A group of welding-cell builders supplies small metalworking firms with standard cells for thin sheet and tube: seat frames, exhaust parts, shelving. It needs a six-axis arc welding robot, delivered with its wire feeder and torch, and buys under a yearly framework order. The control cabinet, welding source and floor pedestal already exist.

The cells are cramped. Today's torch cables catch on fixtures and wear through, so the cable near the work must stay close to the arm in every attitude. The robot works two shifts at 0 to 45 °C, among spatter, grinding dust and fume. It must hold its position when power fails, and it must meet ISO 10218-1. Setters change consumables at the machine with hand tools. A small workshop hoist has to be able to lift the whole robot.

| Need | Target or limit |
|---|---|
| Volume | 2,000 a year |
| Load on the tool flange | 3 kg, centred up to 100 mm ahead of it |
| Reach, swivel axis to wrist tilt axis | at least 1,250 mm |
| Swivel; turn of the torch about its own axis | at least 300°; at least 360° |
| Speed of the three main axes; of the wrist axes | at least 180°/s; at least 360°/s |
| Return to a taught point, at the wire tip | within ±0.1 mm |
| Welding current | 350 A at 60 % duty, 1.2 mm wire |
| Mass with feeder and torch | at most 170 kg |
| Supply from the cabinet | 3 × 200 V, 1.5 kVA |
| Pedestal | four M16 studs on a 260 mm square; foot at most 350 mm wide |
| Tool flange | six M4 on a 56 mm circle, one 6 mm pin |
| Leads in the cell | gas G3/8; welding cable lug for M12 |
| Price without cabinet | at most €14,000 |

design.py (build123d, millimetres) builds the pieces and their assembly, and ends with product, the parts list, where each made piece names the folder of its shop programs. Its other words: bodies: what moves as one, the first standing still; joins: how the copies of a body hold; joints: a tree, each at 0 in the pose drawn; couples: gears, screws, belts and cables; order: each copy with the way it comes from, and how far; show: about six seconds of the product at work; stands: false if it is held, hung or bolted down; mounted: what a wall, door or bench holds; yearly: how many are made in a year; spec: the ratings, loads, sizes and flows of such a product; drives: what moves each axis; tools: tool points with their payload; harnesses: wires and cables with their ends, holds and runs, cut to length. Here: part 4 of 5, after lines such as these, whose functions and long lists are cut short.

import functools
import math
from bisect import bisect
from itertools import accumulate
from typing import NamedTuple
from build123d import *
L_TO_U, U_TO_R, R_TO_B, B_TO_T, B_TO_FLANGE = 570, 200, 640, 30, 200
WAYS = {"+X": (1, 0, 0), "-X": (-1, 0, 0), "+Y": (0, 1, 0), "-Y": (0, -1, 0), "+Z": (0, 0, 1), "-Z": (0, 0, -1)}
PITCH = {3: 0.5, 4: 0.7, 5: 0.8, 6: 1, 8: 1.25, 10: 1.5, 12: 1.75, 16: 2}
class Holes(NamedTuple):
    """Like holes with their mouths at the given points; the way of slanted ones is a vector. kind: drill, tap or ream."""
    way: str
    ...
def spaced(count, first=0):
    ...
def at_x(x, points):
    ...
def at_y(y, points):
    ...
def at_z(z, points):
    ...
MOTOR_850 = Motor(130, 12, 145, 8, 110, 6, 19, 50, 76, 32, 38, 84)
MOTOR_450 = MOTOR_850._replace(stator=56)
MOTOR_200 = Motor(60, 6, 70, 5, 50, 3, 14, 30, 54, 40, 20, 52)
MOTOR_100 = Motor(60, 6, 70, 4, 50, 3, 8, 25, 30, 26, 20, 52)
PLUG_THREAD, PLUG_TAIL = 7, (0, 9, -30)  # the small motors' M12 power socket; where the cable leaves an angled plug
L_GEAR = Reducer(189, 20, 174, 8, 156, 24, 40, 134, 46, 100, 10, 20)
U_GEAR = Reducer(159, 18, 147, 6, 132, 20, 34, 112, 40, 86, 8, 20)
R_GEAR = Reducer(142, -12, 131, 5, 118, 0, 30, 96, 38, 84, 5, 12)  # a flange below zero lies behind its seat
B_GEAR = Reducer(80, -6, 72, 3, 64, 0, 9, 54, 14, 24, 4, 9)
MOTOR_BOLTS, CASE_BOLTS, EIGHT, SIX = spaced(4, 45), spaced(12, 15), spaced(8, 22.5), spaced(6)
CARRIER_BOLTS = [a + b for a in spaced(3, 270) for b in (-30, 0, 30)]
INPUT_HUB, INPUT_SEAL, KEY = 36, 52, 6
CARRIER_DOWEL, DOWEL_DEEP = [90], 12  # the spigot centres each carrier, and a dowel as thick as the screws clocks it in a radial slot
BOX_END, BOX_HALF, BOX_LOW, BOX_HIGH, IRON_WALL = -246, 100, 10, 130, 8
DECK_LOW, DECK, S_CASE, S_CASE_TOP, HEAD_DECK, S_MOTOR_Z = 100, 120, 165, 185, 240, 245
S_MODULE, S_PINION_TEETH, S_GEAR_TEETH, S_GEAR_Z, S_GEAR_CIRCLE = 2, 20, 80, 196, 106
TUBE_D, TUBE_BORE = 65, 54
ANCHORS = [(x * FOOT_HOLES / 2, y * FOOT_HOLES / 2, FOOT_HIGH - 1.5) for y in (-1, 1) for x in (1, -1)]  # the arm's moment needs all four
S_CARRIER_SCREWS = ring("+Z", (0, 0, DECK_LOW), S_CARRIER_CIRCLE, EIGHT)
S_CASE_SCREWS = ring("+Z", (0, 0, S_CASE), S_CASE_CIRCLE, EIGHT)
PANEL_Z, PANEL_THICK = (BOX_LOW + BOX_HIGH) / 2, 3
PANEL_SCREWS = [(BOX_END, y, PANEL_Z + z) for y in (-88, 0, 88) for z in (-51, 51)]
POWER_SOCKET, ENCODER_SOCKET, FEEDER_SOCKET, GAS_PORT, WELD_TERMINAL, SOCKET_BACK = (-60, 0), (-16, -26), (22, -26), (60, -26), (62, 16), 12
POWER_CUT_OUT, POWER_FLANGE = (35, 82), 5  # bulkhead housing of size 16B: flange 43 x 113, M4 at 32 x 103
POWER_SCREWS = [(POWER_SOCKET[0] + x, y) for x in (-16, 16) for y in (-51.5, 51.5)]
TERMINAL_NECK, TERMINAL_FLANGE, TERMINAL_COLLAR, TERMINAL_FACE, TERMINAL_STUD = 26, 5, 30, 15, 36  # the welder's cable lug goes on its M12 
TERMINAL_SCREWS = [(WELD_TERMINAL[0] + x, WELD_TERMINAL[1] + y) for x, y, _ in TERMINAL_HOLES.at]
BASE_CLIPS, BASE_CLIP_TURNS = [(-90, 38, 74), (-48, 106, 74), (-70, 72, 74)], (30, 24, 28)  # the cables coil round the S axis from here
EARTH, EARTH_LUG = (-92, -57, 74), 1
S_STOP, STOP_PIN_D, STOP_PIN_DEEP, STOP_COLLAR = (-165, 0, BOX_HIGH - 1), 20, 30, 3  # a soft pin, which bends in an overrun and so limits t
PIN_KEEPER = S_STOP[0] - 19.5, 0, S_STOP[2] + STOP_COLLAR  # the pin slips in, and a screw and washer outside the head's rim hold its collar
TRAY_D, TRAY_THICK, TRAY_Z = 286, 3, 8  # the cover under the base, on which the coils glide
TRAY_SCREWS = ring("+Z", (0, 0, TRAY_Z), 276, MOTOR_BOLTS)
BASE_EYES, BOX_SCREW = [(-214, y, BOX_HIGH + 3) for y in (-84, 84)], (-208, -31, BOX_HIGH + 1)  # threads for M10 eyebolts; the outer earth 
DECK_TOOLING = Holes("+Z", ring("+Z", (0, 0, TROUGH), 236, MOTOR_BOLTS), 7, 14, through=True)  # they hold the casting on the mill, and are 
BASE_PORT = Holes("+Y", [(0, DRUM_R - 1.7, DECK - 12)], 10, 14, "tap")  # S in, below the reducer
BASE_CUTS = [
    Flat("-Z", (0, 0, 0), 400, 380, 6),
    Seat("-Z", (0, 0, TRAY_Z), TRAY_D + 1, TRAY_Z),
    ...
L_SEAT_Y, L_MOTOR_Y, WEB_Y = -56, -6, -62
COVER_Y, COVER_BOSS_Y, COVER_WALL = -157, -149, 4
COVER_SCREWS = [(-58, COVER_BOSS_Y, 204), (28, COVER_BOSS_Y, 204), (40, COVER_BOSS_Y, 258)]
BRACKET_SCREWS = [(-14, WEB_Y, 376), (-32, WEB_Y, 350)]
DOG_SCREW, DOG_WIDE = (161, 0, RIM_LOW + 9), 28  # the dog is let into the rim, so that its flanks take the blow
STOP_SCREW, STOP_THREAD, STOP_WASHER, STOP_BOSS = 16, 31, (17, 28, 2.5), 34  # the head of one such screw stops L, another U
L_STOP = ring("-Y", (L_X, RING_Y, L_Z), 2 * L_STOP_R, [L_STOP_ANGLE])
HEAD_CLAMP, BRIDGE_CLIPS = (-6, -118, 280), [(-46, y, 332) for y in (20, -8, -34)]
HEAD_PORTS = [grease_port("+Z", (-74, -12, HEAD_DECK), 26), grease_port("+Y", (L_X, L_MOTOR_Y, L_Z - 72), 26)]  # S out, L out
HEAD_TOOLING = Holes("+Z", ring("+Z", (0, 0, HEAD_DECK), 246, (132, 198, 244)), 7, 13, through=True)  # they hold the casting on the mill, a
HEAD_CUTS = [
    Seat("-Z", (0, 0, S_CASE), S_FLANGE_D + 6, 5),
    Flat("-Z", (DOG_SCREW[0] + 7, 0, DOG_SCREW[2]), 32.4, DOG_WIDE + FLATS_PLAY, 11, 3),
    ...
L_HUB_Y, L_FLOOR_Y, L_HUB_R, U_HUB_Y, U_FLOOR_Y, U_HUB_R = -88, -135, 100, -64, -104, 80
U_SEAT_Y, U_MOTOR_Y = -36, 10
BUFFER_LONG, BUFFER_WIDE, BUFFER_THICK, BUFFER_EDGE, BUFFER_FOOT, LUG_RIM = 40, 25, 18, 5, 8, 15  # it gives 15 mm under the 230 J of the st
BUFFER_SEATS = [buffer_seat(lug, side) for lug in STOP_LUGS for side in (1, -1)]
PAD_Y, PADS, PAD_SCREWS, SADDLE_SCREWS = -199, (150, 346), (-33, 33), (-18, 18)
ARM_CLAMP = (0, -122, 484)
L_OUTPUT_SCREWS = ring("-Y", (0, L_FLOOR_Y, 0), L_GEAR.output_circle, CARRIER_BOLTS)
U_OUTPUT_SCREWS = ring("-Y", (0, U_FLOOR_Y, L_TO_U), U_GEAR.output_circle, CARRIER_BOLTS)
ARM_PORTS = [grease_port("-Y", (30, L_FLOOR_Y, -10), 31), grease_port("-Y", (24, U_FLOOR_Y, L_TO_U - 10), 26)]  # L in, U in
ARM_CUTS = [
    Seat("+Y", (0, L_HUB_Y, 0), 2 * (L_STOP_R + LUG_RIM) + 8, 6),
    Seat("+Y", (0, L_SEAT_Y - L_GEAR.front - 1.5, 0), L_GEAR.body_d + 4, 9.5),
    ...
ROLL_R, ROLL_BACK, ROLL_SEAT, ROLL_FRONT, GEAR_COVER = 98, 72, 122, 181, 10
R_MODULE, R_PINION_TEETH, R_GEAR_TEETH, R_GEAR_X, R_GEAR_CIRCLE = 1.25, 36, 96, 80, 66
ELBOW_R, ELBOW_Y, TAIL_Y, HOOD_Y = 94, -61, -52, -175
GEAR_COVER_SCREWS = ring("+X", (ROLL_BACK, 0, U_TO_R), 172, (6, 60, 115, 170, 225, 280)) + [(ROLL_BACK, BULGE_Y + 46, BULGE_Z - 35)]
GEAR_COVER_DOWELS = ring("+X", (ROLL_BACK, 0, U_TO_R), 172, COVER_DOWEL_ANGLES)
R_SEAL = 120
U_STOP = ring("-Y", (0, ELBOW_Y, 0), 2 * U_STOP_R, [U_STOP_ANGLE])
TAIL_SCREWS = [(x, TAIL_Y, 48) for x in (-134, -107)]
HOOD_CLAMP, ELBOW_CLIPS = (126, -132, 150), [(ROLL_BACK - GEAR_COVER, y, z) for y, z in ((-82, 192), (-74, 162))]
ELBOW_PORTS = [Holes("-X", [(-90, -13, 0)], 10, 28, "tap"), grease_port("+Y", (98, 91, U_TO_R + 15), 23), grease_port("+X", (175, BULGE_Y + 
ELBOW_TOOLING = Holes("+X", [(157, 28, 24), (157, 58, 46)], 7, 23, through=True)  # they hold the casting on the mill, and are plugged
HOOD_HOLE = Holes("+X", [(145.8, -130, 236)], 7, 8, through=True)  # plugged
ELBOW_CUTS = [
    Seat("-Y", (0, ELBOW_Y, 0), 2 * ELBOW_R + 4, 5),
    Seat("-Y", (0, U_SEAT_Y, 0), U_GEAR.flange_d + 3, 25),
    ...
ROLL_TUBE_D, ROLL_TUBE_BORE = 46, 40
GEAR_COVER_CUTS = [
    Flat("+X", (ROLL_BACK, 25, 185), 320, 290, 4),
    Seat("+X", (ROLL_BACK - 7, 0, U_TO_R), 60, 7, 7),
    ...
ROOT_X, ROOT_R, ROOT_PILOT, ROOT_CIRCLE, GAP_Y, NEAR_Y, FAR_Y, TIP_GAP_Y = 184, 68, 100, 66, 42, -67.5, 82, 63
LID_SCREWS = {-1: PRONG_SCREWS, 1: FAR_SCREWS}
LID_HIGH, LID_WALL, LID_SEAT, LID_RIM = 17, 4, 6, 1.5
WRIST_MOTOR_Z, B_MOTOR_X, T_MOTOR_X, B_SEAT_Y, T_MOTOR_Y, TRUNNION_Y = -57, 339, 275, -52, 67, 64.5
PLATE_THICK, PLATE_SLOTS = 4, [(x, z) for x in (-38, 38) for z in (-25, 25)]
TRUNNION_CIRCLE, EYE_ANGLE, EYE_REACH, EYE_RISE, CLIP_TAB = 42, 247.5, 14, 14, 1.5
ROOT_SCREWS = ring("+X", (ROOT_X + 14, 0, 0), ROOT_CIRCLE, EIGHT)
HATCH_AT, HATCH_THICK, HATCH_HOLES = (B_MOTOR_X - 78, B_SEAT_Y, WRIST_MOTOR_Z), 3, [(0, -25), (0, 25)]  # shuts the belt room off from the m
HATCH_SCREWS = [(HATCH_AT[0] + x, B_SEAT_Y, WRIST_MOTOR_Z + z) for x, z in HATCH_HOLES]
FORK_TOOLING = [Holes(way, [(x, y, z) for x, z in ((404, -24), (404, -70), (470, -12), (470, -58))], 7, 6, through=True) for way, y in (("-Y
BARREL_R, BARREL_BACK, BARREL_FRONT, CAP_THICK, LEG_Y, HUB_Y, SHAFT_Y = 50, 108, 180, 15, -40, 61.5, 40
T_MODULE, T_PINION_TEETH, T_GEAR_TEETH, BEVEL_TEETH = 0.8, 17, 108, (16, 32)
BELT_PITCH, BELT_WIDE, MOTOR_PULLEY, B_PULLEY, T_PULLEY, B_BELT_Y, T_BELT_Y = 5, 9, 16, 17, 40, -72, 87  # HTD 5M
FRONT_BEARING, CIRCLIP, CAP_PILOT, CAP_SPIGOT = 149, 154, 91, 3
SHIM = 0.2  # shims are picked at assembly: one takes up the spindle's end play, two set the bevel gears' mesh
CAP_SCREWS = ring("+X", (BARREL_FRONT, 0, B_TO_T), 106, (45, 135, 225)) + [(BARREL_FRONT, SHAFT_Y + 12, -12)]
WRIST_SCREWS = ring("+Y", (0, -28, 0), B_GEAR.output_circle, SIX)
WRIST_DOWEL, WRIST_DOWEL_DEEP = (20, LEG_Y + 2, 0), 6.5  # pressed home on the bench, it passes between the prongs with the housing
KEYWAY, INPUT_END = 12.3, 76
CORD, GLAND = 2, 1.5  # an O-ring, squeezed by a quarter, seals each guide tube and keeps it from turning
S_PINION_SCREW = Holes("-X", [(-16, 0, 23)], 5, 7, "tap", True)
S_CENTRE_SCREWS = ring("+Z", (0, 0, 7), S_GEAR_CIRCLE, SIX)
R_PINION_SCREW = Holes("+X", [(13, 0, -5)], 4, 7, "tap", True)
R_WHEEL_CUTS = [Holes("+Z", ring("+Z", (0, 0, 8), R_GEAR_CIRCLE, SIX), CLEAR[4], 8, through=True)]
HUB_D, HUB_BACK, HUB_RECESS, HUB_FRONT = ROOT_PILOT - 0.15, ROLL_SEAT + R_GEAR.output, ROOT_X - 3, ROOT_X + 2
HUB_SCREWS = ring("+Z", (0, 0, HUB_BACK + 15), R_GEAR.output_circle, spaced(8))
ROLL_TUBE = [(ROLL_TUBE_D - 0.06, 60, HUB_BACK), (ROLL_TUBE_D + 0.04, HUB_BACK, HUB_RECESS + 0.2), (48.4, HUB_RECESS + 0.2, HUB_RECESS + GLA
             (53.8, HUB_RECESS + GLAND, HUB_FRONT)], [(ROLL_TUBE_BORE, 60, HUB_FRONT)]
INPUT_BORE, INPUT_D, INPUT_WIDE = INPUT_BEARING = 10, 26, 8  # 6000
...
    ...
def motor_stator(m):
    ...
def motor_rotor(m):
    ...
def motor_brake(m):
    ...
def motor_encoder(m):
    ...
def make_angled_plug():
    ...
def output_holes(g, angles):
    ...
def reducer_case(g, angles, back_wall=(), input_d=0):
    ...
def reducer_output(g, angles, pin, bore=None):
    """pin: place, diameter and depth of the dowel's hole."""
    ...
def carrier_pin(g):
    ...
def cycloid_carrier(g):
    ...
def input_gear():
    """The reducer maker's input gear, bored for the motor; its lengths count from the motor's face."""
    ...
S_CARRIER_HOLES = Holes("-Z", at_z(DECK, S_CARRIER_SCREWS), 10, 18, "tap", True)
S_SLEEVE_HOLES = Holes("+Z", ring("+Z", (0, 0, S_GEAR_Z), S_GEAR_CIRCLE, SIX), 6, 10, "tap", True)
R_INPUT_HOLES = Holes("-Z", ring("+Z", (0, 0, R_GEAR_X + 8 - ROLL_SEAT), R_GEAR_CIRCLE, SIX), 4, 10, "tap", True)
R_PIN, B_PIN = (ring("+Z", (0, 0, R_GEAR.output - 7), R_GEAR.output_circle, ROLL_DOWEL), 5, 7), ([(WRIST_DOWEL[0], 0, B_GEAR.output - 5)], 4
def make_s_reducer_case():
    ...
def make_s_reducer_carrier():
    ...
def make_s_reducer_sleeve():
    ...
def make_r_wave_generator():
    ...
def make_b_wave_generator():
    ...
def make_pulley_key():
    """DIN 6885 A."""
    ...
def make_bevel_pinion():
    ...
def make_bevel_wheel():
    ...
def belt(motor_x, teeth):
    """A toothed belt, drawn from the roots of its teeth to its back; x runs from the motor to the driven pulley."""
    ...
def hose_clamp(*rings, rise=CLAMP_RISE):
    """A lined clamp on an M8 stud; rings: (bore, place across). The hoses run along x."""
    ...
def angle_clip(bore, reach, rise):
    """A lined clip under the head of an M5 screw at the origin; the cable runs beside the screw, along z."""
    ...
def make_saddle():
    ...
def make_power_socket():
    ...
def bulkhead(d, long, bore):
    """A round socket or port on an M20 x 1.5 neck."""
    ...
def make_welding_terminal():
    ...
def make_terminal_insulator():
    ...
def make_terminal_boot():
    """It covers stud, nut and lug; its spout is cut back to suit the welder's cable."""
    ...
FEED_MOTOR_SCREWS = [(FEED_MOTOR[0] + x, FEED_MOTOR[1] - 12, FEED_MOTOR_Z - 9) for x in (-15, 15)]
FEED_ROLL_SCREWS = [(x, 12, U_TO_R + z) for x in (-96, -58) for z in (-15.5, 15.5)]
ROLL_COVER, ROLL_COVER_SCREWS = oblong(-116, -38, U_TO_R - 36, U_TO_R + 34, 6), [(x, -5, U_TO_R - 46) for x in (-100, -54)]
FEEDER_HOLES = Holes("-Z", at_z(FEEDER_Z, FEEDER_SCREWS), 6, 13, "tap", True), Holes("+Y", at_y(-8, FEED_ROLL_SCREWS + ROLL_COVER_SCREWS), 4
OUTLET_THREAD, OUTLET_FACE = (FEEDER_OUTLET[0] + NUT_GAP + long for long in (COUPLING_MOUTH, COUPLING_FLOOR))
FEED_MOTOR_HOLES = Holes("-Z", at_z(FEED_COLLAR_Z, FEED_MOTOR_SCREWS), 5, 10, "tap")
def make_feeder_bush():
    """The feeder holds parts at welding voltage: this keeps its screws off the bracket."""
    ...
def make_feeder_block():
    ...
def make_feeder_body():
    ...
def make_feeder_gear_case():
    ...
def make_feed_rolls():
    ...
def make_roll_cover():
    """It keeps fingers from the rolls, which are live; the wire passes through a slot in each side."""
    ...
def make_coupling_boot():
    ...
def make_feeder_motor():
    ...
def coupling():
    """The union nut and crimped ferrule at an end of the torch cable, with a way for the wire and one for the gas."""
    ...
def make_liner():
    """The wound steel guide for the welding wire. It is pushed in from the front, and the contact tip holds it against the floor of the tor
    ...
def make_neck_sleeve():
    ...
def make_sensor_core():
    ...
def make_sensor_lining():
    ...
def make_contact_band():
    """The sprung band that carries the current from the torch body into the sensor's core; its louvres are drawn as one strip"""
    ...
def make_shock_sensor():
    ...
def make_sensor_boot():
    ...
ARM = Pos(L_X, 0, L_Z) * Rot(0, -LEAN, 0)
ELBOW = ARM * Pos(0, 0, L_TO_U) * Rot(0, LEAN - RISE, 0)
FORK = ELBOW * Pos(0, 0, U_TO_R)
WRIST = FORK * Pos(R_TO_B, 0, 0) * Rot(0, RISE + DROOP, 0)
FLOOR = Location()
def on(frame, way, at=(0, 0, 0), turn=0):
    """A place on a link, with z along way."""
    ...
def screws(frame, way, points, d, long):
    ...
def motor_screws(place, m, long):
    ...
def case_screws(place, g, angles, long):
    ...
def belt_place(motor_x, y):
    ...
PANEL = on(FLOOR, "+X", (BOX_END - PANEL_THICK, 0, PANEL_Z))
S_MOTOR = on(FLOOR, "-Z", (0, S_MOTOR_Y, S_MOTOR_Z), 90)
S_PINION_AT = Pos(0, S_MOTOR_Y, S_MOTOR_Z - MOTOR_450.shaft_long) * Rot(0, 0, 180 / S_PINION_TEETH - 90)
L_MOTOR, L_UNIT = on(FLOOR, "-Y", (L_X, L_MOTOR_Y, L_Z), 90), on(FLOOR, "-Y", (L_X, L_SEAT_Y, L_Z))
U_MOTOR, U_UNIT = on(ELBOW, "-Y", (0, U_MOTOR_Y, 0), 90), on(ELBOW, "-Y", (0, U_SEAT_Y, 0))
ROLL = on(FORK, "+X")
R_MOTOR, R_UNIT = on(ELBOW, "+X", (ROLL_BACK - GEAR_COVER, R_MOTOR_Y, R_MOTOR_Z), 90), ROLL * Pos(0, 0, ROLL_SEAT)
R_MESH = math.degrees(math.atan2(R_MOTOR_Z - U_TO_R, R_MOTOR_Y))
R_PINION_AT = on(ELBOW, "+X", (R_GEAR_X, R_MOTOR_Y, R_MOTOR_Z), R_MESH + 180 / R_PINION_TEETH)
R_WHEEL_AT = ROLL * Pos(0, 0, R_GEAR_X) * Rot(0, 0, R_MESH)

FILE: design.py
B_MOTOR, B_UNIT = on(FORK, "-Y", (B_MOTOR_X, B_SEAT_Y, WRIST_MOTOR_Z), 90), on(FORK, "-Y", (R_TO_B, B_SEAT_Y, 0)) * Rot(180, 0, 0)
T_MOTOR, T_INPUT = on(FORK, "+Y", (T_MOTOR_X, T_MOTOR_Y, WRIST_MOTOR_Z), 90), on(WRIST, "+Y")
T_TRANSFER, T_SPINDLE = on(WRIST, "+X", (0, SHAFT_Y, 0)), on(WRIST, "+X", (0, 0, B_TO_T))
TORCH = T_SPINDLE * Pos(0, 0, B_TO_FLANGE)
TORCH_TIP = TORCH * Pos(0, 0, NECK_START) * NECK_END
T_MESH = math.degrees(math.atan2(-B_TO_T, SHAFT_Y))
T_TURN = (T_MESH + 180 + (T_MESH * T_GEAR_TEETH + 180) / T_PINION_TEETH) % (360 / T_PINION_TEETH)  # brings the teeth into mesh
T_SHAFT, T_PINION = T_TRANSFER * Rot(0, 0, T_TURN), T_INPUT * Rot(0, 0, -T_TURN * BEVEL_TEETH[1] / BEVEL_TEETH[0])
MOTOR_PULLEYS = [B_MOTOR * Pos(0, 0, B_SEAT_Y - B_BELT_Y), T_MOTOR * Pos(0, 0, T_BELT_Y - T_MOTOR_Y)]
DRIVEN_PULLEYS = [on(FORK, "-Y", (R_TO_B, B_BELT_Y, 0)), T_PINION * Pos(0, 0, T_BELT_Y)]
SADDLE_PLATES = [on(ARM, "-Y", (0, PAD_Y, z), turn) for z, turn in zip(PADS, (0, 180))]
LEAD_CLIP_AT = on(FLOOR, "-Y", (LEAD_CLIP[0], WEB_Y, LEAD_CLIP[1]), LEAD_SLOPE)
TWIN_RINGS = (ARM_WIRES, -7), (GAS_SLEEVE, 11)
TWIN_CLAMPS = [on(FLOOR, "+Z", HEAD_CLAMP, -7), on(ARM, "-Y", ARM_CLAMP, -90), on(ELBOW, "-X", HOOD_CLAMP, 90)]
HARNESS_CLAMPS, LEAD_CLAMPS, HOSE_CLAMPS = ([on(FLOOR, "-Z", low, -turn), on(FLOOR, "+Z", high)] for low, turn, high in zip(BASE_CLIPS, BASE_CLIP_TURNS, BRIDGE_CLIPS))
LEAD_CLAMPS.append(on(ELBOW, "-X", ELBOW_CLIPS[1]))
BRANCH_CLAMP, FORK_CLAMP = on(ELBOW, "-X", ELBOW_CLIPS[0]), on(FORK, "+X", ROOT_SCREWS[EIGHT.index(EYE_ANGLE)], EYE_ANGLE)
ROUND_PORTS = [PANEL * Pos(at) for at in (ENCODER_SOCKET, FEEDER_SOCKET, GAS_PORT, WELD_TERMINAL)]
COUPLINGS = [on(ELBOW, "+X", FEEDER_OUTLET) * Pos(0, 0, NUT_GAP), on(TORCH, "-Z", (0, 0, BODY_BACK + COUPLING_FLOOR))]
GREASE_PLUGS = [on(frame, port.way, port.at[0]) for frame, ports in ((FLOOR, [BASE_PORT, *HEAD_PORTS]), (ARM, ARM_PORTS), (ELBOW, ELBOW_PORTS)) for port in ports]
HOLE_PLUGS = [on(frame, holes.way, at) for frame, cuts in ((FORK, FORK_TOOLING), (FLOOR, [DECK_TOOLING, HEAD_TOOLING]), (ELBOW, [ELBOW_TOOLING, HOOD_HOLE])) for holes in cuts for at in holes.at]
THIN_BEARINGS = [T_SPINDLE * Pos(0, 0, 118), T_INPUT * Pos(0, 0, TRUNNION_Y)]
L_CARRIER, U_CARRIER, B_OUTPUT = on(ARM, "-Y", (0, L_SEAT_Y, 0)), on(ARM, "-Y", (0, U_SEAT_Y, L_TO_U)), on(WRIST, "+Y", (0, B_SEAT_Y, 0))
ARM_STOPS = [on(FLOOR, "-Y", L_STOP[0]), on(ELBOW, "-Y", U_STOP[0])]
BUFFERS = [ARM * seat.location for seat in BUFFER_SEATS]
NECK_AT, T_PLUG = TORCH * Pos(0, 0, NECK_START), T_MOTOR * Pos(motor_sockets(MOTOR_100)[0])

if __name__ == "__main__":
    motor_pulley, motor_plate, saddle_plate = make_motor_pulley(), make_motor_plate(), make_saddle_plate()
    assembly = Compound(children=[
        FLOOR * make_base(),  # Base-1
        *[Pos(at) * sleeve([(16, -50, 0)]) for at in at_z(50, ANCHORS)],  # Anchor stud
        *[Pos(at) * washer(17, 30, 3) for at in ANCHORS],  # Anchor washer
        *[Pos(x, y, z + 3) * nut(16, 24, 14.8) for x, y, z in ANCHORS],  # Anchor nut
        FLOOR * make_cable_tube(),  # Cable tube-1
        Pos(0, 0, DECK - GLAND / 2) * o_ring(76),  # Cable tube O-ring-1
        Pos(0, 0, HEAD_DECK + 4) * tube_grommet(TUBE_BORE, TUBE_D),  # Tube grommet-1
        *[place * hose_clamp((MAIN_WIRES, 0)) for place in HARNESS_CLAMPS],  # Harness clamp
        *[place * hose_clamp((GAS_SLEEVE, 0)) for place in HOSE_CLAMPS],  # Hose clamp
        *[place * hose_clamp((WELD_LEAD, 0)) for place in LEAD_CLAMPS],  # Lead clamp
        on(FLOOR, "-Z", EARTH) * Pos(0, 0, EARTH_LUG) * washer(8.4, 15, 0.8),  # Earth lock washer-1
        on(FLOOR, "-Z", EARTH) * Pos(0, 0, EARTH_LUG + 0.8) * screw(8, 10),  # Earth screw-1
        Pos(BOX_SCREW) * screw(8, 10),  # Box screw-1
        Pos(S_STOP) * make_stop_pin(),  # Stop pin-1
        Pos(S_STOP) * Pos(0, 0, STOP_COLLAR + 2) * washer(STOP_PIN_D - 0.3, 25, 25),  # Stop pin sleeve-1
        Pos(PIN_KEEPER) * washer(6.4, 18, 1.6),  # Stop pin washer-1
        Pos(PIN_KEEPER) * Pos(0, 0, 1.6) * screw(6, 10),  # Stop pin screw-1
        Pos(0, 0, TRAY_Z - TRAY_THICK) * make_base_cover(),  # Base cover-1
        *screws(FLOOR, "-Z", at_z(TRAY_Z - TRAY_THICK, TRAY_SCREWS), 4, 10),  # Base cover screw
        PANEL * make_connector_panel(),  # Connector panel-1
        *screws(FLOOR, "-X", at_x(BOX_END - PANEL_THICK, PANEL_SCREWS), 5, 12),  # Panel screw
        PANEL * Pos(POWER_SOCKET) * make_power_socket(),  # Power socket-1
        *screws(PANEL, "-Z", at_z(-POWER_FLANGE, POWER_SCREWS), 4, 10),  # Socket screw
        *[place * bulkhead(23, 20, [(19, -20, -6), (0, -6, SOCKET_BACK)]) for place in ROUND_PORTS[:2]],  # Signal socket
        ROUND_PORTS[2] * bulkhead(22, 16, [(GAS_THREAD[0], -16, -4), (6, -4, SOCKET_BACK)]),  # Gas port-1
        ROUND_PORTS[3] * make_welding_terminal(),  # Welding terminal-1
        ROUND_PORTS[3] * make_terminal_insulator(),  # Terminal insulator-1
        *screws(PANEL, "-Z", at_z(-TERMINAL_FLANGE, TERMINAL_SCREWS), 4, 10),  # Terminal screw
        on(ROUND_PORTS[3], "-Z", (0, 0, -TERMINAL_FACE)) * washer(13, 24, 2.5),  # Terminal washer-1
        on(ROUND_PORTS[3], "-Z", (0, 0, -TERMINAL_FACE - 2.5)) * nut(12, 18, 10.8),  # Terminal nut-1
        ROUND_PORTS[3] * make_terminal_boot(),  # Terminal boot-1
        *[place * Pos(0, 0, PANEL_THICK) * nut(20, 24, 4) for place in ROUND_PORTS[:3]],  # Port nut
        *[PANEL * Pos(at) * nut(3, 5.5, BOARD_RISE) for at in at_z(PANEL_THICK, BOARD_POSTS)],  # Board spacer
        *screws(PANEL, "-Z", at_z(0, BOARD_POSTS), 3, 6),  # Spacer screw
        PANEL * Pos(0, 0, PANEL_THICK + BOARD_RISE) * make_encoder_board(),  # Encoder board-1
        *screws(PANEL, "+Z", at_z(PANEL_THICK + BOARD_RISE + BOARD_THICK, BOARD_POSTS), 3, 5),  # Board screw

        FLOOR * make_s_reducer_carrier(),  # S reducer carrier-1
        FLOOR * make_s_reducer_case(),  # S reducer case-1
        FLOOR * make_s_reducer_sleeve(),  # S reducer sleeve-1
        *screws(FLOOR, "-Z", S_CARRIER_SCREWS, 10, 35),  # S carrier screw
        *screws(FLOOR, "-Z", at_z(S_CASE - 20, S_CASE_SCREWS), 8, 35),  # S case screw
        Pos(0, 0, S_GEAR_Z) * make_s_centre_gear(),  # S centre gear-1
        *screws(Pos(0, 0, S_GEAR_Z), "+Z", S_CENTRE_SCREWS, 6, 16),  # Centre gear screw
        Pos(0, 0, S_GEAR_Z + 19) * inner_ring(75, 95, 10),  # Centre bearing inner-1
        Pos(0, 0, S_GEAR_Z + 19) * outer_ring(75, 95, 10),  # Centre bearing outer-1
        on(FLOOR, "-Z", (0, 0, 235)) * lip_seal(TUBE_D, 80, 8),  # S seal-1
        FLOOR * make_turning_head(),  # Turning head-1
        Pos(DOG_SCREW) * Pos(0, 0, -DOG_HIGH) * make_stop_dog(),  # Stop dog-1
        on(FLOOR, "-Z", DOG_SCREW) * Pos(0, 0, DOG_HIGH) * screw(10, 35),  # Dog screw-1
        *[place * motor_housing(MOTOR_450) for place in (S_MOTOR, U_MOTOR)],  # Motor 450 housing
        *[place * motor_stator(MOTOR_450) for place in (S_MOTOR, U_MOTOR)],  # Motor 450 stator
        *[place * motor_rotor(MOTOR_450) for place in (S_MOTOR * Rot(0, 0, -180 / S_PINION_TEETH), U_MOTOR)],  # Motor 450 rotor
        *[place * motor_brake(MOTOR_450) for place in (S_MOTOR, U_MOTOR)],  # Motor 450 brake
        *[place * motor_encoder(MOTOR_450) for place in (S_MOTOR, U_MOTOR)],  # Motor 450 encoder
        *[copy for place in (S_MOTOR, L_MOTOR, U_MOTOR) for copy in motor_screws(place, MOTOR_450, 25)],  # Large motor screw
        S_PINION_AT * make_s_pinion(),  # S pinion-1
        on(S_PINION_AT, "-X", (-MOTOR_450.shaft / 2 - 5.99, 0, S_PINION_SCREW.at[0][2])) * set_screw(5, 6),  # S pinion screw-1
        FLOOR * make_side_cover(),  # Side cover-1
        *screws(FLOOR, "-Y", at_y(COVER_Y + 2, COVER_SCREWS), 6, 16),  # Side cover screw
        on(FLOOR, "-Y", (0, WEB_Y + BRACKET_THICK, 0)) * make_lead_bracket(),  # Lead bracket-1
        *screws(FLOOR, "+Y", at_y(WEB_Y + BRACKET_THICK, BRACKET_SCREWS), 6, 16),  # Lead bracket screw
        LEAD_CLIP_AT * angle_clip(WELD_LEAD, LEAD_REACH, LEAD_RISE),  # Lead clip-1
        LEAD_CLIP_AT * Pos(0, 0, CLIP_TAB) * screw(5, 8),  # Lead clip screw-1
        *[place * hose_clamp(*TWIN_RINGS) for place in TWIN_CLAMPS],  # Twin clamp
        BRANCH_CLAMP * hose_clamp((ELBOW_WIRES, 0), rise=LONG_RISE),  # Branch clamp-1

        L_UNIT * reducer_case(L_GEAR, CASE_BOLTS),  # L reducer case-1
        L_CARRIER * cycloid_carrier(L_GEAR),  # L reducer carrier-1
        L_MOTOR * input_gear(),  # L input gear-1
        *case_screws(L_UNIT, L_GEAR, CASE_BOLTS, 35),  # L case screw
        L_CARRIER * Pos(carrier_pin(L_GEAR)[0][0]) * dowel(10, 2 * DOWEL_DEEP),  # L dowel-1
        *[on(ARM, "-Y", at) * washer(10.5, 20, 2) for at in L_OUTPUT_SCREWS],  # L carrier washer
        *screws(ARM, "-Y", at_y(L_FLOOR_Y - 2, L_OUTPUT_SCREWS), 10, 50),  # L carrier screw
        *[place * washer(*STOP_WASHER) for place in ARM_STOPS],  # Stop washer
        *[place * Pos(0, 0, STOP_WASHER[2]) * screw(STOP_SCREW, 30) for place in ARM_STOPS],  # Stop screw
        *[place * make_stop_buffer() for place in BUFFERS],  # Stop buffer
        *[place * Pos(0, 0, BUFFER_FOOT) * screw(4, 16) for place in BUFFERS],  # Buffer screw
        L_MOTOR * motor_housing(MOTOR_850),  # Motor 850 housing-1
        L_MOTOR * motor_stator(MOTOR_850),  # Motor 850 stator-1
        L_MOTOR * motor_rotor(MOTOR_850),  # Motor 850 rotor-1
        L_MOTOR * motor_brake(MOTOR_850),  # Motor 850 brake-1
        L_MOTOR * motor_encoder(MOTOR_850),  # Motor 850 encoder-1
        *[place * Pos(0, 0, INPUT_END) * screw(5, 35) for place in (L_MOTOR, U_MOTOR)],  # Input gear screw
        *[place * Pos(0, 0, 13) * lip_seal(INPUT_HUB, INPUT_SEAL, 7) for place in (L_MOTOR, U_MOTOR)],  # Input seal
        ARM * make_lower_arm(),  # Lower arm-1
        *[place * set_screw(10, 10) for place in GREASE_PLUGS],  # Grease plug
        *[place * saddle_plate for place in SADDLE_PLATES],  # Saddle plate
        *[place * Pos(x, 0, BRACKET_THICK) * screw(6, 16) for place in SADDLE_PLATES for x in PAD_SCREWS],  # Saddle plate screw
        *[place * Pos(0, SADDLE_AT, BRACKET_THICK) * make_saddle() for place in SADDLE_PLATES],  # Saddle
        *[place * Pos(x, SADDLE_AT, BRACKET_THICK + SADDLE_FOOT) * screw(5, 10) for place in SADDLE_PLATES for x in SADDLE_SCREWS],  # Saddle screw

        U_UNIT * reducer_case(U_GEAR, CASE_BOLTS),  # U reducer case-1
        U_CARRIER * cycloid_carrier(U_GEAR),  # U reducer carrier-1
        U_MOTOR * input_gear(),  # U input gear-1
        *case_screws(U_UNIT, U_GEAR, CASE_BOLTS, 30),  # U case screw
        U_CARRIER * Pos(carrier_pin(U_GEAR)[0][0]) * dowel(8, 2 * DOWEL_DEEP),  # U dowel-1
        *[on(ARM, "-Y", at) * washer(8.4, 16, 1.6) for at in U_OUTPUT_SCREWS],  # U carrier washer
        *screws(ARM, "-Y", at_y(U_FLOOR_Y - 1.6, U_OUTPUT_SCREWS), 8, 45),  # U carrier screw
        ELBOW * make_elbow_housing(),  # Elbow housing-1
        ELBOW * make_feeder_bracket(),  # Feeder bracket-1
        *screws(ELBOW, "-Y", at_y(TAIL_Y - BRACKET_THICK, TAIL_SCREWS), 6, 16),  # Feeder bracket screw
        ELBOW * Pos(0, 0, SHELF_Z) * make_feeder_insulator(),  # Feeder insulator-1
        *[on(ELBOW, "-Z", at) * make_feeder_bush() for at in at_z(SHELF_Z - BRACKET_THICK, FEEDER_SCREWS)],  # Feeder bush
        *screws(ELBOW, "-Z", at_z(SHELF_Z - BRACKET_THICK - BUSH_FLANGE, FEEDER_SCREWS), 6, 25),  # Feeder screw
        ELBOW * make_feeder_body(),  # Feeder body-1
        ELBOW * make_feeder_block(),  # Feeder block-1
        ELBOW * make_feeder_gear_case(),  # Feeder gear case-1
        ELBOW * make_feeder_motor(),  # Feeder motor-1
        *screws(ELBOW, "-Z", FEED_MOTOR_SCREWS, 5, 35),  # Feeder motor screw
        ELBOW * make_feed_rolls(),  # Feed rolls-1
        *screws(ELBOW, "+Y", FEED_ROLL_SCREWS, 4, 25),  # Feed roll screw
        ELBOW * make_roll_cover(),  # Roll cover-1
        *[on(ELBOW, "+Y", at) * sleeve([(4, -8, 0), (16, 0, 9)]) for at in ROLL_COVER_SCREWS],  # Roll cover screw
        COUPLINGS[0] * Pos(0, 0, (COUPLING_MOUTH - NUT_GAP) / 2) * o_ring(SPIGOT_NECK),  # Feeder O-ring-1
        COUPLINGS[0] * make_coupling_boot(),  # Coupling boot-1

        R_UNIT * reducer_case(R_GEAR, EIGHT, (100, -22), 58),  # R reducer case-1
        R_UNIT * reducer_output(R_GEAR, spaced(8), R_PIN, [(58.06, 2, 21), (ROLL_TUBE_D + 2, 21, R_GEAR.output)]),  # R reducer output-1
        R_UNIT * Rot(0, 0, R_MESH) * make_r_wave_generator(),  # R wave generator-1
        *case_screws(R_UNIT, R_GEAR, EIGHT, 20),  # R case screw
        R_WHEEL_AT * make_r_gear(),  # R gear-1
        *screws(R_WHEEL_AT, "-Z", at_z(0, R_WHEEL_CUTS[0].at), 4, 16),  # R gear screw
        R_PINION_AT * make_r_pinion(),  # R pinion-1
        on(R_PINION_AT, "+X", at_x(12.5, R_PINION_SCREW.at)[0]) * set_screw(4, 6),  # R pinion screw-1
        ELBOW * make_gear_cover(),  # Gear cover-1
        *[on(ELBOW, "+X", at) * dowel(6, 16) for at in at_x(ROLL_BACK - 8, GEAR_COVER_DOWELS)],  # Gear cover dowel
        *screws(ELBOW, "-X", at_x(ROLL_BACK - GEAR_COVER, GEAR_COVER_SCREWS), 5, 20),  # Gear cover screw
        ROLL * Pos(0, 0, ROLL_BACK - 7) * lip_seal(ROLL_TUBE_D - 0.06, 60, 7),  # Tube seal-1
        on(FORK, "-X", (ROLL_FRONT - 1, 0, 0)) * lip_seal(HUB_D, R_SEAL, 8),  # R seal-1
        ROLL * make_roll_hub(),  # Roll hub-1
        *screws(ROLL, "+Z", HUB_SCREWS, 5, 25),  # Roll hub screw
        ROLL * make_roll_tube(),  # Roll tube-1

        on(ROLL, "-Z", (0, 0, ROLL_TUBE[0][0][1])) * tube_grommet(ROLL_TUBE_BORE, ROLL_TUBE_D),  # Roll tube grommet-1
        R_UNIT * Pos(R_PIN[0][0]) * dowel(5, 40),  # Roll dowel-1
        ROLL * Pos(0, 0, HUB_RECESS + GLAND / 2) * o_ring(50),  # Roll tube O-ring-1
        R_MOTOR * motor_housing(MOTOR_200),  # Motor 200 housing-1
        R_MOTOR * motor_stator(MOTOR_200),  # Motor 200 stator-1
        R_PINION_AT * Pos(0, 0, ROLL_BACK - GEAR_COVER - R_GEAR_X) * motor_rotor(MOTOR_200),  # Motor 200 rotor-1
        R_MOTOR * motor_brake(MOTOR_200),  # Motor 200 brake-1
        R_MOTOR * motor_encoder(MOTOR_200),  # Motor 200 encoder-1
        *motor_screws(R_MOTOR, MOTOR_200, 14),  # R motor screw
        *[place * motor_housing(MOTOR_100) for place in (B_MOTOR, T_MOTOR)],  # Motor 100 housing
        *[place * motor_stator(MOTOR_100) for place in (B_MOTOR, T_MOTOR)],  # Motor 100 stator
        *[place * motor_rotor(MOTOR_100) for place in (B_MOTOR, T_MOTOR)],  # Motor 100 rotor
        *[place * motor_brake(MOTOR_100) for place in (B_MOTOR, T_MOTOR)],  # Motor 100 brake
        *[place * motor_encoder(MOTOR_100) for place in (B_MOTOR, T_MOTOR)],  # Motor 100 encoder
        *[copy for place in (B_MOTOR, T_MOTOR) for copy in motor_screws(place, MOTOR_100, 10)],  # Wrist motor screw
        T_PLUG * make_angled_plug(),  # Angled plug-1

        FORK * make_fork(),  # Fork-1
        FORK * make_motor_box_plug(),  # Motor box plug-1
        *[place * sleeve([(7.3, -5, 0), (10, 0, 1.5)], lead=0.3) for place in HOLE_PLUGS],  # Hole plug
        on(FORK, "-Y", HATCH_AT) * make_hatch_plate(),  # Hatch plate-1
        *screws(FORK, "-Y", at_y(B_SEAT_Y - HATCH_THICK, HATCH_SCREWS), 4, 8),  # Hatch screw
        *[on(FORK, "+X", at) * Pos(0, 0, CLIP_TAB * (angle == EYE_ANGLE)) * screw(5, 20) for at, angle in zip(ROOT_SCREWS, EIGHT)],  # Fork screw
        FORK_CLAMP * angle_clip(WRIST_WIRES, EYE_REACH, EYE_RISE),  # Wrist wire clamp-1
        *[place * Rot(0, 0, -90) * motor_plate for place in (B_MOTOR, T_MOTOR)],  # Motor plate
        *[copy for place in (B_MOTOR, T_MOTOR) for copy in screws(place * Rot(0, 0, -90), "+Z", at_z(PLATE_THICK, PLATE_SLOTS), 4, 10)],  # Motor plate screw
        *[place * motor_pulley for place in MOTOR_PULLEYS],  # Motor pulley
        *[on(place, "+X", at_x(8.5, pulley_screw().at)[0]) * set_screw(3, 5) for place in MOTOR_PULLEYS],  # Pulley screw
        DRIVEN_PULLEYS[0] * make_b_pulley(),  # B pulley-1
        T_PINION * Pos(0, 0, TRUNNION_NOSE) * washer(INPUT_BORE + 0.1, 14, PULLEY_SPACER),  # Pulley spacer-1
        DRIVEN_PULLEYS[1] * make_t_pulley(),  # T pulley-1
        *[place * make_pulley_key() for place in DRIVEN_PULLEYS],  # Pulley key
        *[place * Pos(0, 0, PULLEY_FACE) * washer(*END_WASHER) for place in DRIVEN_PULLEYS],  # Shaft end washer
        *[place * Pos(0, 0, PULLEY_FACE + END_WASHER[2]) * button_screw(8) for place in DRIVEN_PULLEYS],  # Shaft end screw
        belt_place(B_MOTOR_X, B_BELT_Y) * belt(B_MOTOR_X, B_PULLEY),  # B belt-1
        belt_place(T_MOTOR_X, T_BELT_Y) * belt(T_MOTOR_X, T_PULLEY),  # T belt-1
        FORK * Pos(0, NEAR_Y, 0) * make_b_belt_cover(),  # B belt cover-1
        FORK * Pos(0, FAR_Y, 0) * make_t_belt_cover(),  # T belt cover-1
        *[on(FORK, way, (x, y, z)) * screw(4, 12) for side, way, y in ((-1, "-Y", NEAR_Y - LID_SEAT), (1, "+Y", FAR_Y + LID_SEAT)) for x, z in LID_SCREWS[side]],  # Belt cover screw

        B_UNIT * reducer_case(B_GEAR, EIGHT, (30, -8), 14),  # B reducer case-1
        B_OUTPUT * reducer_output(B_GEAR, SIX, B_PIN),  # B reducer output-1
        on(WRIST, "-Y", WRIST_DOWEL) * Pos(0, 0, -WRIST_DOWEL_DEEP) * dowel(4, 10),  # Wrist dowel-1
        B_UNIT * make_b_wave_generator(),  # B wave generator-1
        *case_screws(B_UNIT, B_GEAR, EIGHT, 12),  # B case screw
        WRIST * make_wrist_housing(),  # Wrist housing-1
        *screws(WRIST, "+Y", WRIST_SCREWS, 4, 16),  # Wrist screw
        T_INPUT * Pos(0, 0, 17) * sleeve([(34, 0, 5)], [(0, 0, 1.5), (31, 1.5, 5)]),  # Side sealing cap-1
        T_TRANSFER * Pos(0, 0, -32) * sleeve([(28, 0, 7)], [(0, 0, 1.5), (25, 1.5, 7)]),  # End sealing cap-1
        T_INPUT * make_trunnion(),  # Trunnion-1
        *screws(T_INPUT, "+Z", TRUNNION_CUTS[0].at, 4, 20),  # Trunnion screw
        *[place * inner_ring(50, 65, 7) for place in THIN_BEARINGS],  # Thin bearing inner
        *[place * outer_ring(50, 65, 7) for place in THIN_BEARINGS],  # Thin bearing outer
        T_PINION * make_t_input_shaft(),  # T input shaft-1
        *[T_INPUT * Pos(0, 0, y) * inner_ring(*INPUT_BEARING) for y in INPUT_BEARINGS],  # Input bearing inner
        *[T_INPUT * Pos(0, 0, y) * outer_ring(*INPUT_BEARING) for y in INPUT_BEARINGS],  # Input bearing outer
        T_INPUT * Pos(0, 0, INPUT_COLLAR + INPUT_WIDE) * washer(INPUT_BORE + 0.1, 14, INPUT_SPACER),  # Input bearing spacer-1
        T_PINION * Pos(0, 0, SHAFT_Y) * make_bevel_pinion(),  # Bevel pinion-1
        on(T_PINION * Pos(0, 0, SHAFT_Y), "+X", BEVEL_SCREW.at[0]) * set_screw(3, 3),  # Bevel pinion screw-1
        T_SHAFT * make_bevel_wheel(),  # Bevel wheel-1
        T_SHAFT * Pos(0, 0, 17 - SHIM) * washer(8, 13, SHIM),  # Bevel wheel shim-1
        T_PINION * Pos(0, 0, SHAFT_Y + 19 - SHIM) * washer(5, 10, SHIM),  # Bevel pinion shim-1
        T_SHAFT * Pos(0, 0, BEVEL_SEAT - 0.8) * washer(4.3, 9, 0.8),  # Bevel wheel washer-1
        on(T_SHAFT, "-Z", (0, 0, BEVEL_SEAT - 0.8)) * screw(4, 8),  # Bevel wheel screw-1
        T_SHAFT * make_transfer_shaft(),  # Transfer shaft-1
        T_SHAFT * Pos(0, 0, 17) * inner_ring(10, 22, 6),  # Rear shaft bearing inner-1
        T_SHAFT * Pos(0, 0, 17) * outer_ring(10, 22, 6),  # Rear shaft bearing outer-1
        T_SHAFT * Pos(0, 0, FRONT_BEARING) * inner_ring(17, 26, 5),  # Front shaft bearing inner-1
        T_SHAFT * Pos(0, 0, FRONT_BEARING) * outer_ring(17, 26, 5),  # Front shaft bearing outer-1
        T_SHAFT * Pos(0, 0, CIRCLIP) * circlip(16.2, 20.6),  # Circlip-1
        T_SPINDLE * Pos(0, 0, BARREL_FRONT + 12) * washer(78.5, 84.8, SHIM),  # Spindle shim-1
        T_SPINDLE * make_spindle(),  # Spindle-1
        T_SPINDLE * Pos(0, 0, BARREL_FRONT + 2) * inner_ring(65, 85, 10),  # Flange bearing inner-1
        T_SPINDLE * Pos(0, 0, BARREL_FRONT + 2) * outer_ring(65, 85, 10),  # Flange bearing outer-1
        WRIST * make_wrist_cap(),  # Wrist cap-1
        *screws(WRIST, "+X", at_x(BARREL_FRONT + 8, CAP_SCREWS), 4, 16),  # Wrist cap screw

        TORCH * Pos(at_z(-5.5, FLANGE_PIN)[0]) * dowel(6, 14),  # Flange pin-1
        TORCH * make_torch_flange(),  # Torch flange-1
        TORCH * make_torch_insulator(),  # Torch insulator-1
        *screws(TORCH, "+Z", TORCH_SCREWS, 4, 25),  # Torch screw
        TORCH * make_torch_body(),  # Torch body-1
        TORCH * make_torch_stem(),  # Torch stem-1
        *[on(TORCH, way, (0, 0, z)) * make_torch_bush() for way, z in (("+Z", STEM_BACK), ("-Z", STEM_END))],  # Torch bush
        on(TORCH, "-X", at_x(-BODY_FLATS / 2 - 20, STEM_SCREW.at)[0]) * set_screw(4, 20),  # Stem screw-1
        TORCH * Pos(0, 0, BODY_CLIP) * circlip(13.4, 17.6),  # Torch circlip-1
        COUPLINGS[1] * Pos(0, 0, (COUPLING_MOUTH - NUT_GAP) / 2) * o_ring(SPIGOT_NECK),  # Torch body O-ring-1
        *[place * Pos(0, 0, COUPLING_FLOOR + WIRE_GLAND / 2) * o_ring(*WIRE_SEAL) for place in COUPLINGS],  # Wire way O-ring
        COUPLINGS[0] * coupling(),  # Feeder coupling-1
        COUPLINGS[1] * coupling(),  # Torch coupling-1
        TORCH * make_torch_nut(),  # Torch nut-1
        TORCH * make_shock_sensor(),  # Shock sensor-1
        TORCH * make_sensor_lining(),  # Sensor lining-1
        TORCH * make_sensor_core(),  # Sensor core-1
        TORCH * make_contact_band(),  # Contact band-1
        TORCH * Pos(0, 0, BODY_SEAL) * o_ring(SOCKET_D, SMALL_CORD),  # Sensor O-ring-1
        TORCH * make_sensor_boot(),  # Sensor boot-1
        on(TORCH, "-X", DIMPLE.at) * Pos(0, 0, 12) * screw(6, 12),  # Sensor screw-1
        TORCH * Pos(0, 0, NECK_SEAL) * o_ring(SOCKET_D, SMALL_CORD),  # Neck O-ring-1
        TORCH * Pos(0, 0, CLAMP_START) * make_neck_clamp(),  # Neck clamp-1
        on(TORCH * Pos(0, 0, CLAMP_START), "-X", CLAMP_SCREW) * screw(6, 16),  # Neck clamp screw-1
        NECK_AT * make_torch_neck(),  # Torch neck-1
        NECK_AT * make_neck_sleeve(),  # Neck sleeve-1
        NECK_AT * make_liner(),  # Liner-1
        TORCH_TIP * make_tip_holder(),  # Tip holder-1
        TORCH_TIP * Pos(0, 0, TIP_SEAT) * make_contact_tip(),  # Contact tip-1
        TORCH_TIP * make_nozzle_bush(),  # Nozzle bush-1
        TORCH_TIP * make_nozzle_holder(),  # Nozzle holder-1
        TORCH_TIP * Pos(0, 0, NOZZLE_SEAT) * make_nozzle(),  # Nozzle-1
    ])


# Bill of materials
LIGHT, GREY, BLACK = "#cdcee0 paint", "#8d94aa paint", "#1c1d24 paint"
A356, ALLOY_STEEL, SHEET = "aluminium A356", "alloy steel 42CrMo4", "mild steel S235"  # the A356 castings are brought to T6 before they are machined


def thread(d, pitch, start, end, male=False):
    """Along z, or between two points."""
    ends = [(0, 0, p) if isinstance(p, (int, float)) else tuple(p) for p in (start, end)]
    return {"male": male, "d": d, "pitch": pitch, "from": ends[0], "to": ends[1]}


def tapped(*cuts):
    return [thread(c.d, PITCH[c.d], at, Vector(at) - Vector(WAYS.get(c.way, c.way)) * c.deep) for c in cuts if isinstance(c, Holes) and c.kind == "tap" for at in c.at]


MADE = {  # material, finish, threads
    "Base": ("cast iron", GREY, tapped(*BASE_CUTS)),
    "Turning head": (A356, LIGHT, tapped(*HEAD_CUTS)),
    "Lower arm": (A356, LIGHT, tapped(*ARM_CUTS)),
    "Elbow housing": (A356, LIGHT, tapped(*ELBOW_CUTS)),
    "Gear cover": (A356, LIGHT, tapped(*GEAR_COVER_CUTS)),
    **{name: (A356, LIGHT, []) for name in ("Side cover", "Fork", "B belt cover", "T belt cover", "Wrist housing", "Wrist cap")},
    **{name: (ALLOY_STEEL, "steel", []) for name in ("S pinion", "S centre gear", "R pinion", "R gear", "T input shaft", "Transfer shaft", "Spindle")},
    **{name: ("steel C45", "steel", []) for name in ("Cable tube", "Roll hub", "Roll tube", "Trunnion")},
    **{name: (SHEET, "zinc steel", []) for name in ("Base cover", "Connector panel", "Lead bracket", "Saddle plate", "Motor plate", "Hatch plate")},
    "Feeder bracket": ("structural steel S355", "zinc steel", []),
    **{name: ("aluminium 6061-T6", "aluminium", []) for name in ("Motor pulley", "B pulley", "T pulley")},
    "Stop dog": ("steel C45", LIGHT, []),
    "Feeder insulator": ("acetal (POM)", "#6a3b30 plastic", []),
    "Encoder board": ("FR4", "green", []),
    "Torch flange": ("stainless steel 303", "stainless steel", []),
    "Torch insulator": ("phenolic laminate", "#14151c plastic", []),
    "Torch body": ("brass C360", "brass", [thread(20, 1.5, BODY_BACK, 3, True)]),
    "Torch nut": ("aluminium 6061-T6", "aluminium", [thread(30, 1.5, 33, 40)]),
    "Neck clamp": ("brass C360", "brass", []),
    "Torch neck": ("copper", "copper", [thread(10, 1, NECK_END.position, (NECK_END * Pos(0, 0, -NECK_THREAD)).position)]),
    "Tip holder": ("copper", "copper", [thread(10, 1, -12, -2, True), thread(12, 1, 5, 13, True), *tapped(TIP_THREAD)]),
    "Contact tip": ("copper", "copper", [thread(6, 1, -8, -2, True)]),
    "Nozzle bush": ("PPS-GF40", "#1c1d24 plastic", [thread(12, 1, 3.3, 12), thread(18, 1, 4, 12, True)]),
    "Nozzle holder": ("brass C360", "brass", [thread(18, 1, 2, 12.3), thread(18, 1, 18, 29, True)]),
    "Nozzle": ("copper", "chrome", [thread(18, 1, 2, 18)]),
    "Torch stem": ("brass C360", "brass", [thread(30, 1.5, 30, 42, True)]),
    "Torch bush": ("phenolic laminate", "#14151c plastic", []),
    "Stop pin": ("structural steel S355", "zinc steel", []),
}
# Screws on turning pieces and all set screws go in with thread locker. Grease plugs and screws that open into a gear room take thread sealant,
# and the rooms' fixed faces liquid gasket; the wrist is greased for life. None of these is drawn
CAP_SCREW_SIZES = {
    "Earth": "M8x10", "Box": "M8x10", "Base cover": "M4x10", "Panel": "M5x12", "Socket": "M4x10", "Spacer": "M3x6", "Board": "M3x5", "S carrier": "M10x35", "S case": "M8x35", "Centre gear": "M6x16", "Dog": "M10x35", "Large motor": "M8x25",
    "Side cover": "M6x16", "Lead bracket": "M6x16", "Lead clip": "M5x8", "L case": "M8x35", "L carrier": "M10x50", "Input gear": "M5x35", "Saddle plate": "M6x16", "Saddle": "M5x10",
    "U case": "M6x30", "U carrier": "M8x45", "Feeder bracket": "M6x16", "Feeder": "M6x25", "Feeder motor": "M5x35", "Feed roll": "M4x25",
    "R case": "M5x20", "R gear": "M4x16", "Gear cover": "M5x20", "Roll hub": "M5x25",
    "R motor": "M5x14", "Wrist motor": "M4x10", "Fork": "M5x20", "Motor plate": "M4x10", "Hatch": "M4x8", "Belt cover": "M4x12", "B case": "M3x12", "Wrist": "M4x16",
    "Trunnion": "M4x20", "Bevel wheel": "M4x8", "Wrist cap": "M4x16", "Torch": "M4x25", "Neck clamp": "M6x16", "Sensor": "M6x12", "Stop": "M16x30", "Buffer": "M4x16", "Stop pin": "M6x10", "Terminal": "M4x10",
}
PAINTED_SCREWS = ("L carrier", "U carrier", "Side cover", "Dog", "Stop", "Belt cover", "Gear cover")
STUD = [thread(8, 1.25, 0, -9, True)]
PORT_NECK = [thread(20, 1.5, 0, SOCKET_BACK, True)]
COUPLING_THREAD = [thread(20, 1.5, COUPLING_MOUTH, COUPLING_FLOOR)]


def unit(name, *parts, material="steel"):
    """The pieces of one bought unit: (piece, finish, grams, threads) each."""
    return {piece: {"bought": name, "material": material, "finish": finish, "grams": grams, **({"threads": rest[0]} if rest else {})} for piece, finish, grams, *rest in parts}


def servo(watts, torque, top_rpm, grams, **threads):
    parts = zip(("housing", "stator", "rotor", "brake", "encoder"), (BLACK, "copper", "steel", BLACK, "black plastic"), grams)
    return unit(f"AC servo motor 200 V {watts} W {torque} N m, up to {top_rpm} rpm, IP65, with shaft seal, 24 V brake and 17-bit absolute encoder",
                *[(f"Motor {watts} {part}", finish, g, *([threads[part]] if part in threads else [])) for part, finish, g in parts])


def plug_thread(mouth, male=False):
    return [thread(12, 1, mouth, Vector(mouth) - (0, PLUG_THREAD, 0), male)]


def bearing(piece, name, grams=0):
    if grams:
        return unit(name, (f"{piece} inner", "steel", round(0.35 * grams)), (f"{piece} outer", "steel", round(0.65 * grams)))
    return {f"{piece} {part}": {"bought": name} for part in ("inner", "outer")}


TERMINAL_UNIT = "flanged feed-through terminal with M12 stud, 350 A"
FEEDER_UNIT = "insulated four-roll wire feeder 24 V 80 W with roll cover, encoder, gas valve and sensor socket"
SENSOR_UNIT = "torch shock sensor 24 V with insulated 350 A core and jumper, and keyed neck socket"
SHAFT_THREAD = [thread(5, 0.8, MOTOR_850.shaft_long, MOTOR_850.shaft_long - 12)]
PIECES = {
    **{name: {"folder": name.lower().replace(" ", "_"), "material": material, "finish": finish, **({"threads": threads} if threads else {})} for name, (material, finish, threads) in MADE.items()},
    **{f"{name} screw": {"bought": f"ISO4762 {size}", **({"finish": LIGHT} if name in PAINTED_SCREWS else {})} for name, size in CAP_SCREW_SIZES.items()},
    **{name: {"bought": size} for name, size in (("S pinion screw", "ISO4026 M5x6"), ("R pinion screw", "ISO4026 M4x6"), ("Pulley screw", "ISO4026 M3x5"), ("Bevel pinion screw", "ISO4026 M3x3"),
                                                  ("Stem screw", "ISO4026 M4x20"), ("Grease plug", "ISO4026 M10x10"), ("Anchor stud", "ROD M16x50"), ("Anchor washer", "ISO7089 M16"), ("Anchor nut", "ISO4032 M16"),
                                                  ("Terminal washer", "ISO7089 M12"), ("Terminal nut", "ISO4032 M12"), ("Shaft end screw", "ISO7380 M4x8"),
                                                  ("Bevel wheel washer", "ISO7089 M4"), ("Flange pin", "ISO2338 6x14"), ("Cable tube O-ring", "ORING 76x2"), ("Roll tube O-ring", "ORING 50x2"),
                                                  ("Torch body O-ring", "ORING 17x2"), ("Feeder O-ring", "ORING 17x2"), ("Wire way O-ring", "ORING 4x1"),
                                                  ("Neck O-ring", "ORING 14x1.5"), ("Sensor O-ring", "ORING 14x1.5"), ("L dowel", "ISO2338 10x24"),
                                                  ("U dowel", "ISO2338 8x24"), ("Gear cover dowel", "ISO2338 6x16"), ("Roll dowel", "ISO2338 5x40"), ("Wrist dowel", "ISO2338 4x10"))},
    **{f"{axis} carrier washer": {"bought": f"ISO7089 M{g.output_screw}", "finish": LIGHT} for axis, g in (("L", L_GEAR), ("U", U_GEAR))},
    **servo(850, 5.39, 5000, (1500, 2900, 1500, 1500, 300), rotor=SHAFT_THREAD),
    **servo(450, 2.86, 5000, (1300, 2000, 1100, 1500, 300), rotor=SHAFT_THREAD),
    **servo(200, 0.637, 6000, (220, 480, 290, 450, 60)),
    **servo(100, 0.318, 6000, (130, 220, 110, 200, 60), housing=plug_thread(motor_sockets(MOTOR_100)[0])),
    **unit("angled M12 power plug, 6 poles 630 V, IP67", ("Angled plug", "black plastic", 14, plug_thread((0, 0, 0), True)), material="PA6-GF30"),
    **unit("hollow cycloidal reducer size 50C, ratio 32.5, 490 N m", ("S reducer case", "steel", 5200), ("S reducer carrier", "steel", 8500, tapped(S_CARRIER_HOLES)),
           ("S reducer sleeve", "steel", 900, tapped(S_SLEEVE_HOLES))),
    **unit("cycloidal reducer size 80N, ratio 121, 784 N m", ("L reducer case", "steel", 3600), ("L reducer carrier", "steel", 5700, tapped(output_holes(L_GEAR, CARRIER_BOLTS))), ("L input gear", "steel", 320)),
    **unit("cycloidal reducer size 42N, ratio 105, 412 N m", ("U reducer case", "steel", 2400), ("U reducer carrier", "steel", 3900, tapped(output_holes(U_GEAR, CARRIER_BOLTS))), ("U input gear", "steel", 320)),
    **unit("hollow strain wave reducer size 32, ratio 30, wide bore, with crossed-roller bearing", ("R reducer case", "steel", 1400), ("R reducer output", "steel", 1100, tapped(output_holes(R_GEAR, spaced(8)))),
           ("R wave generator", "steel", 600, tapped(R_INPUT_HOLES))),
    **unit("flat strain wave reducer size 17, ratio 80, with crossed-roller bearing", ("B reducer case", "steel", 250), ("B reducer output", "steel", 190, tapped(output_holes(B_GEAR, SIX))),
           ("B wave generator", "steel", 65, tapped(B_INPUT_THREAD))),
    **unit("hardened bevel gear module 0.8, 16 teeth", ("Bevel pinion", "steel", 6, tapped(BEVEL_SCREW))),
    **unit("hardened bevel gear module 0.8, 32 teeth", ("Bevel wheel", "steel", 16)),
    **bearing("Centre bearing", "ball bearing 6815 75x95x10", 150), **bearing("Thin bearing", "ball bearing 6810-2RS 50x65x7", 52), **bearing("Flange bearing", "ball bearing 6813-2RS 65x85x10", 128),
    **bearing("Input bearing", "BEARING 6000"), **bearing("Rear shaft bearing", "BEARING 6900"), **bearing("Front shaft bearing", "BEARING 6803"),
    **{piece: {"bought": name, "material": "rubber NBR", "finish": "black rubber", "grams": grams} for piece, name, grams in (
        ("S seal", "radial shaft seal 65x80x8", 22), ("Input seal", "radial shaft seal 36x52x7", 12), ("Tube seal", "radial shaft seal 46x60x7", 14), ("R seal", "radial shaft seal 100x120x8", 40),
        ("Side sealing cap", "sealing end cap 34x5", 6), ("End sealing cap", "sealing end cap 28x7", 5), ("Tube grommet", "tube end grommet 54", 8), ("Roll tube grommet", "tube end grommet 40", 4),
        ("Motor box plug", "rectangular blanking plug 50x20", 9))},
    **unit("blanking plug 7", ("Hole plug", "#cdcee0 plastic", 0.3), material="TPE"),
    **unit("urethane buffer sleeve 20x25x25", ("Stop pin sleeve", "black rubber", 6), material="TPU"),
    **unit("counterbored urethane buffer block 25x18x40, 70 Shore D", ("Stop buffer", "#cdcee0 plastic", 19), material="TPU"),
    **unit("narrow washer ISO 7092 17x28x2.5", ("Stop washer", LIGHT, 7.6)),
    **unit("silicone-coated glass fibre sleeving 14.5x1.5, 250 C", ("Neck sleeve", "#1c1d24 plastic", 10), material="silicone"),
    **unit("toothed belt HTD 695-5M-9", ("B belt", "black rubber", 25), material="rubber CR"),
    **unit("toothed belt HTD 880-5M-9", ("T belt", "black rubber", 31), material="rubber CR"),
    **unit(f"rubber-lined cable clamp {MAIN_WIRES} on M8 stud", ("Harness clamp", "zinc steel", 28, STUD)),
    **unit(f"rubber-lined cable clamp {GAS_SLEEVE} on M8 stud", ("Hose clamp", "zinc steel", 24, STUD)),
    **unit(f"rubber-lined cable clamp {WELD_LEAD} on M8 stud", ("Lead clamp", "zinc steel", 26, STUD)),
    **unit(f"rubber-lined cable clamp {ELBOW_WIRES} on long M8 stud", ("Branch clamp", "zinc steel", 40, STUD)),
    **unit("rubber-lined twin conduit clamp on M8 stud", ("Twin clamp", "zinc steel", 60, STUD)),
    **unit(f"lined angle clip {WELD_LEAD}", ("Lead clip", "zinc steel", 8)),
    **unit(f"lined cable saddle {WELD_LEAD}", ("Saddle", "chrome", 35)),
    **unit(f"lined angle clip {WRIST_WIRES}", ("Wrist wire clamp", "zinc steel", 6)),
    **unit("heavy-duty panel socket size 16B, 40 poles 400 V 16 A", ("Power socket", "aluminium", 260), material="aluminium"),
    **unit("M23 panel socket 19 poles 7 A", ("Signal socket", "nickel", 50, PORT_NECK), material="brass"),
    **unit("bulkhead gas fitting G3/8 to hose 8", ("Gas port", "brass", 55, [thread(*GAS_THREAD, -16, -4), *PORT_NECK]), material="brass"),
    **unit(TERMINAL_UNIT, ("Welding terminal", "copper", 80, [thread(12, PITCH[12], -TERMINAL_FACE, -TERMINAL_STUD, True)]), material="copper"),
    **unit(TERMINAL_UNIT, ("Terminal insulator", "black plastic", 18), material="PA6-GF30"),
    **unit("angled rubber boot for M12 stud terminals", ("Terminal boot", "black rubber", 13), material="rubber EPDM"),
    **unit("insulating shoulder bush M6", ("Feeder bush", "black plastic", 0.7), material="PA6-GF30"),
    "Circlip": {"bought": "circlip DIN 471 17x1", "material": "spring steel", "finish": "blackened steel", "grams": 0.9, "flexible": True},
    "Torch circlip": {"bought": "circlip DIN 471 14x1", "material": "spring steel", "finish": "blackened steel", "grams": 0.7, "flexible": True},
    "Liner": {"bought": "wound spring steel torch liner 2x4", "material": "spring steel", "finish": "steel", "grams": 18, "flexible": True},
    **unit("shim ring 78.5x84.8x0.2", ("Spindle shim", "steel", 1.3)),
    **unit("shim ring 8x13x0.2", ("Bevel wheel shim", "steel", 0.13)),
    **unit("shim ring 5x10x0.2", ("Bevel pinion shim", "steel", 0.09)),
    **unit("spacer ring 10x14x1", ("Pulley spacer", "steel", 0.6)),
    **unit("spacer ring 10x14x7", ("Input bearing spacer", "steel", 4)),
    **unit("parallel key DIN 6885 A 3x3x6", ("Pulley key", "steel", 0.4)),
    **unit("wide washer ISO 7093 6.4x18x1.6", ("Stop pin washer", "zinc steel", 2.8)),
    **unit("wide washer 4.3x15x1.2", ("Shaft end washer", "zinc steel", 1.5)),
    **unit("serrated lock washer DIN 6798 A 8.4", ("Earth lock washer", "zinc steel", 0.7)),
    **unit("hexagon spacer M3x8", ("Board spacer", "nickel", 1.3, [thread(3, 0.5, 0, BOARD_RISE)]), material="brass"),
    **unit("lock nut M20x1.5", ("Port nut", "nickel", 6, [thread(20, 1.5, 0, 4)]), material="brass"),
    **unit(FEEDER_UNIT, ("Feeder body", "#1c1d24 plastic", 850, tapped(*FEEDER_HOLES)), material="PA6-GF30"),
    **unit(FEEDER_UNIT, ("Feeder block", "brass", 290, [thread(20, 1.5, (OUTLET_THREAD, 0, U_TO_R), (OUTLET_FACE, 0, U_TO_R), True)]), material="brass"),
    **unit(FEEDER_UNIT, ("Feeder gear case", "aluminium", 490), ("Feeder motor", "#1d2742 paint", 1750, tapped(FEED_MOTOR_HOLES)), ("Feed rolls", "steel", 320), material="aluminium"),
    **unit(FEEDER_UNIT, ("Roll cover", "clear", 35), material="PC"),
    **unit("thumb screw M4x8 with knurled plastic head", ("Roll cover screw", "black plastic", 3, [thread(4, PITCH[4], 0, -8, True)]), material="PA6-GF30"),
    **unit("torch cable coupling M20x1.5 350 A, feeder end", ("Feeder coupling", "brass", 60, COUPLING_THREAD), material="brass"),
    **unit("torch cable coupling M20x1.5 350 A, torch end", ("Torch coupling", "brass", 60, COUPLING_THREAD), material="brass"),
    **unit("rubber boot for a torch cable coupling", ("Coupling boot", "black rubber", 6), material="rubber EPDM"),
    **unit(SENSOR_UNIT, ("Shock sensor", "aluminium", 260, tapped(SENSOR_THREAD)), material="aluminium"),
    **unit(SENSOR_UNIT, ("Sensor boot", "black rubber", 12), material="rubber NBR"),
    **unit(SENSOR_UNIT, ("Sensor lining", "#d9d6cc plastic", 25), material="PPS-GF40"),
    **unit(SENSOR_UNIT, ("Sensor core", "copper", 125), material="copper"),
    "Contact band": {"bought": SENSOR_UNIT, "material": "phosphor bronze", "finish": "nickel", "grams": 0.6, "flexible": True},
}


def point(frame, *at):
    return [round(v, 4) for v in (frame * Pos(*at)).position]


def way_of(frame, way):
    return [round(v, 6) for v in (frame * Pos(WAYS.get(way, way))).position - frame.position]

def copies(*items):
    """Copies by name: "Piece" is the first, ("Piece", n) the first n, ("Piece", a, b) those from a to b."""
    items = [(item, 1) if isinstance(item, str) else item for item in items]
    return [f"{name}-{k}" for name, *span in items for k in range(span[0] if len(span) > 1 else 1, span[-1] + 1)]
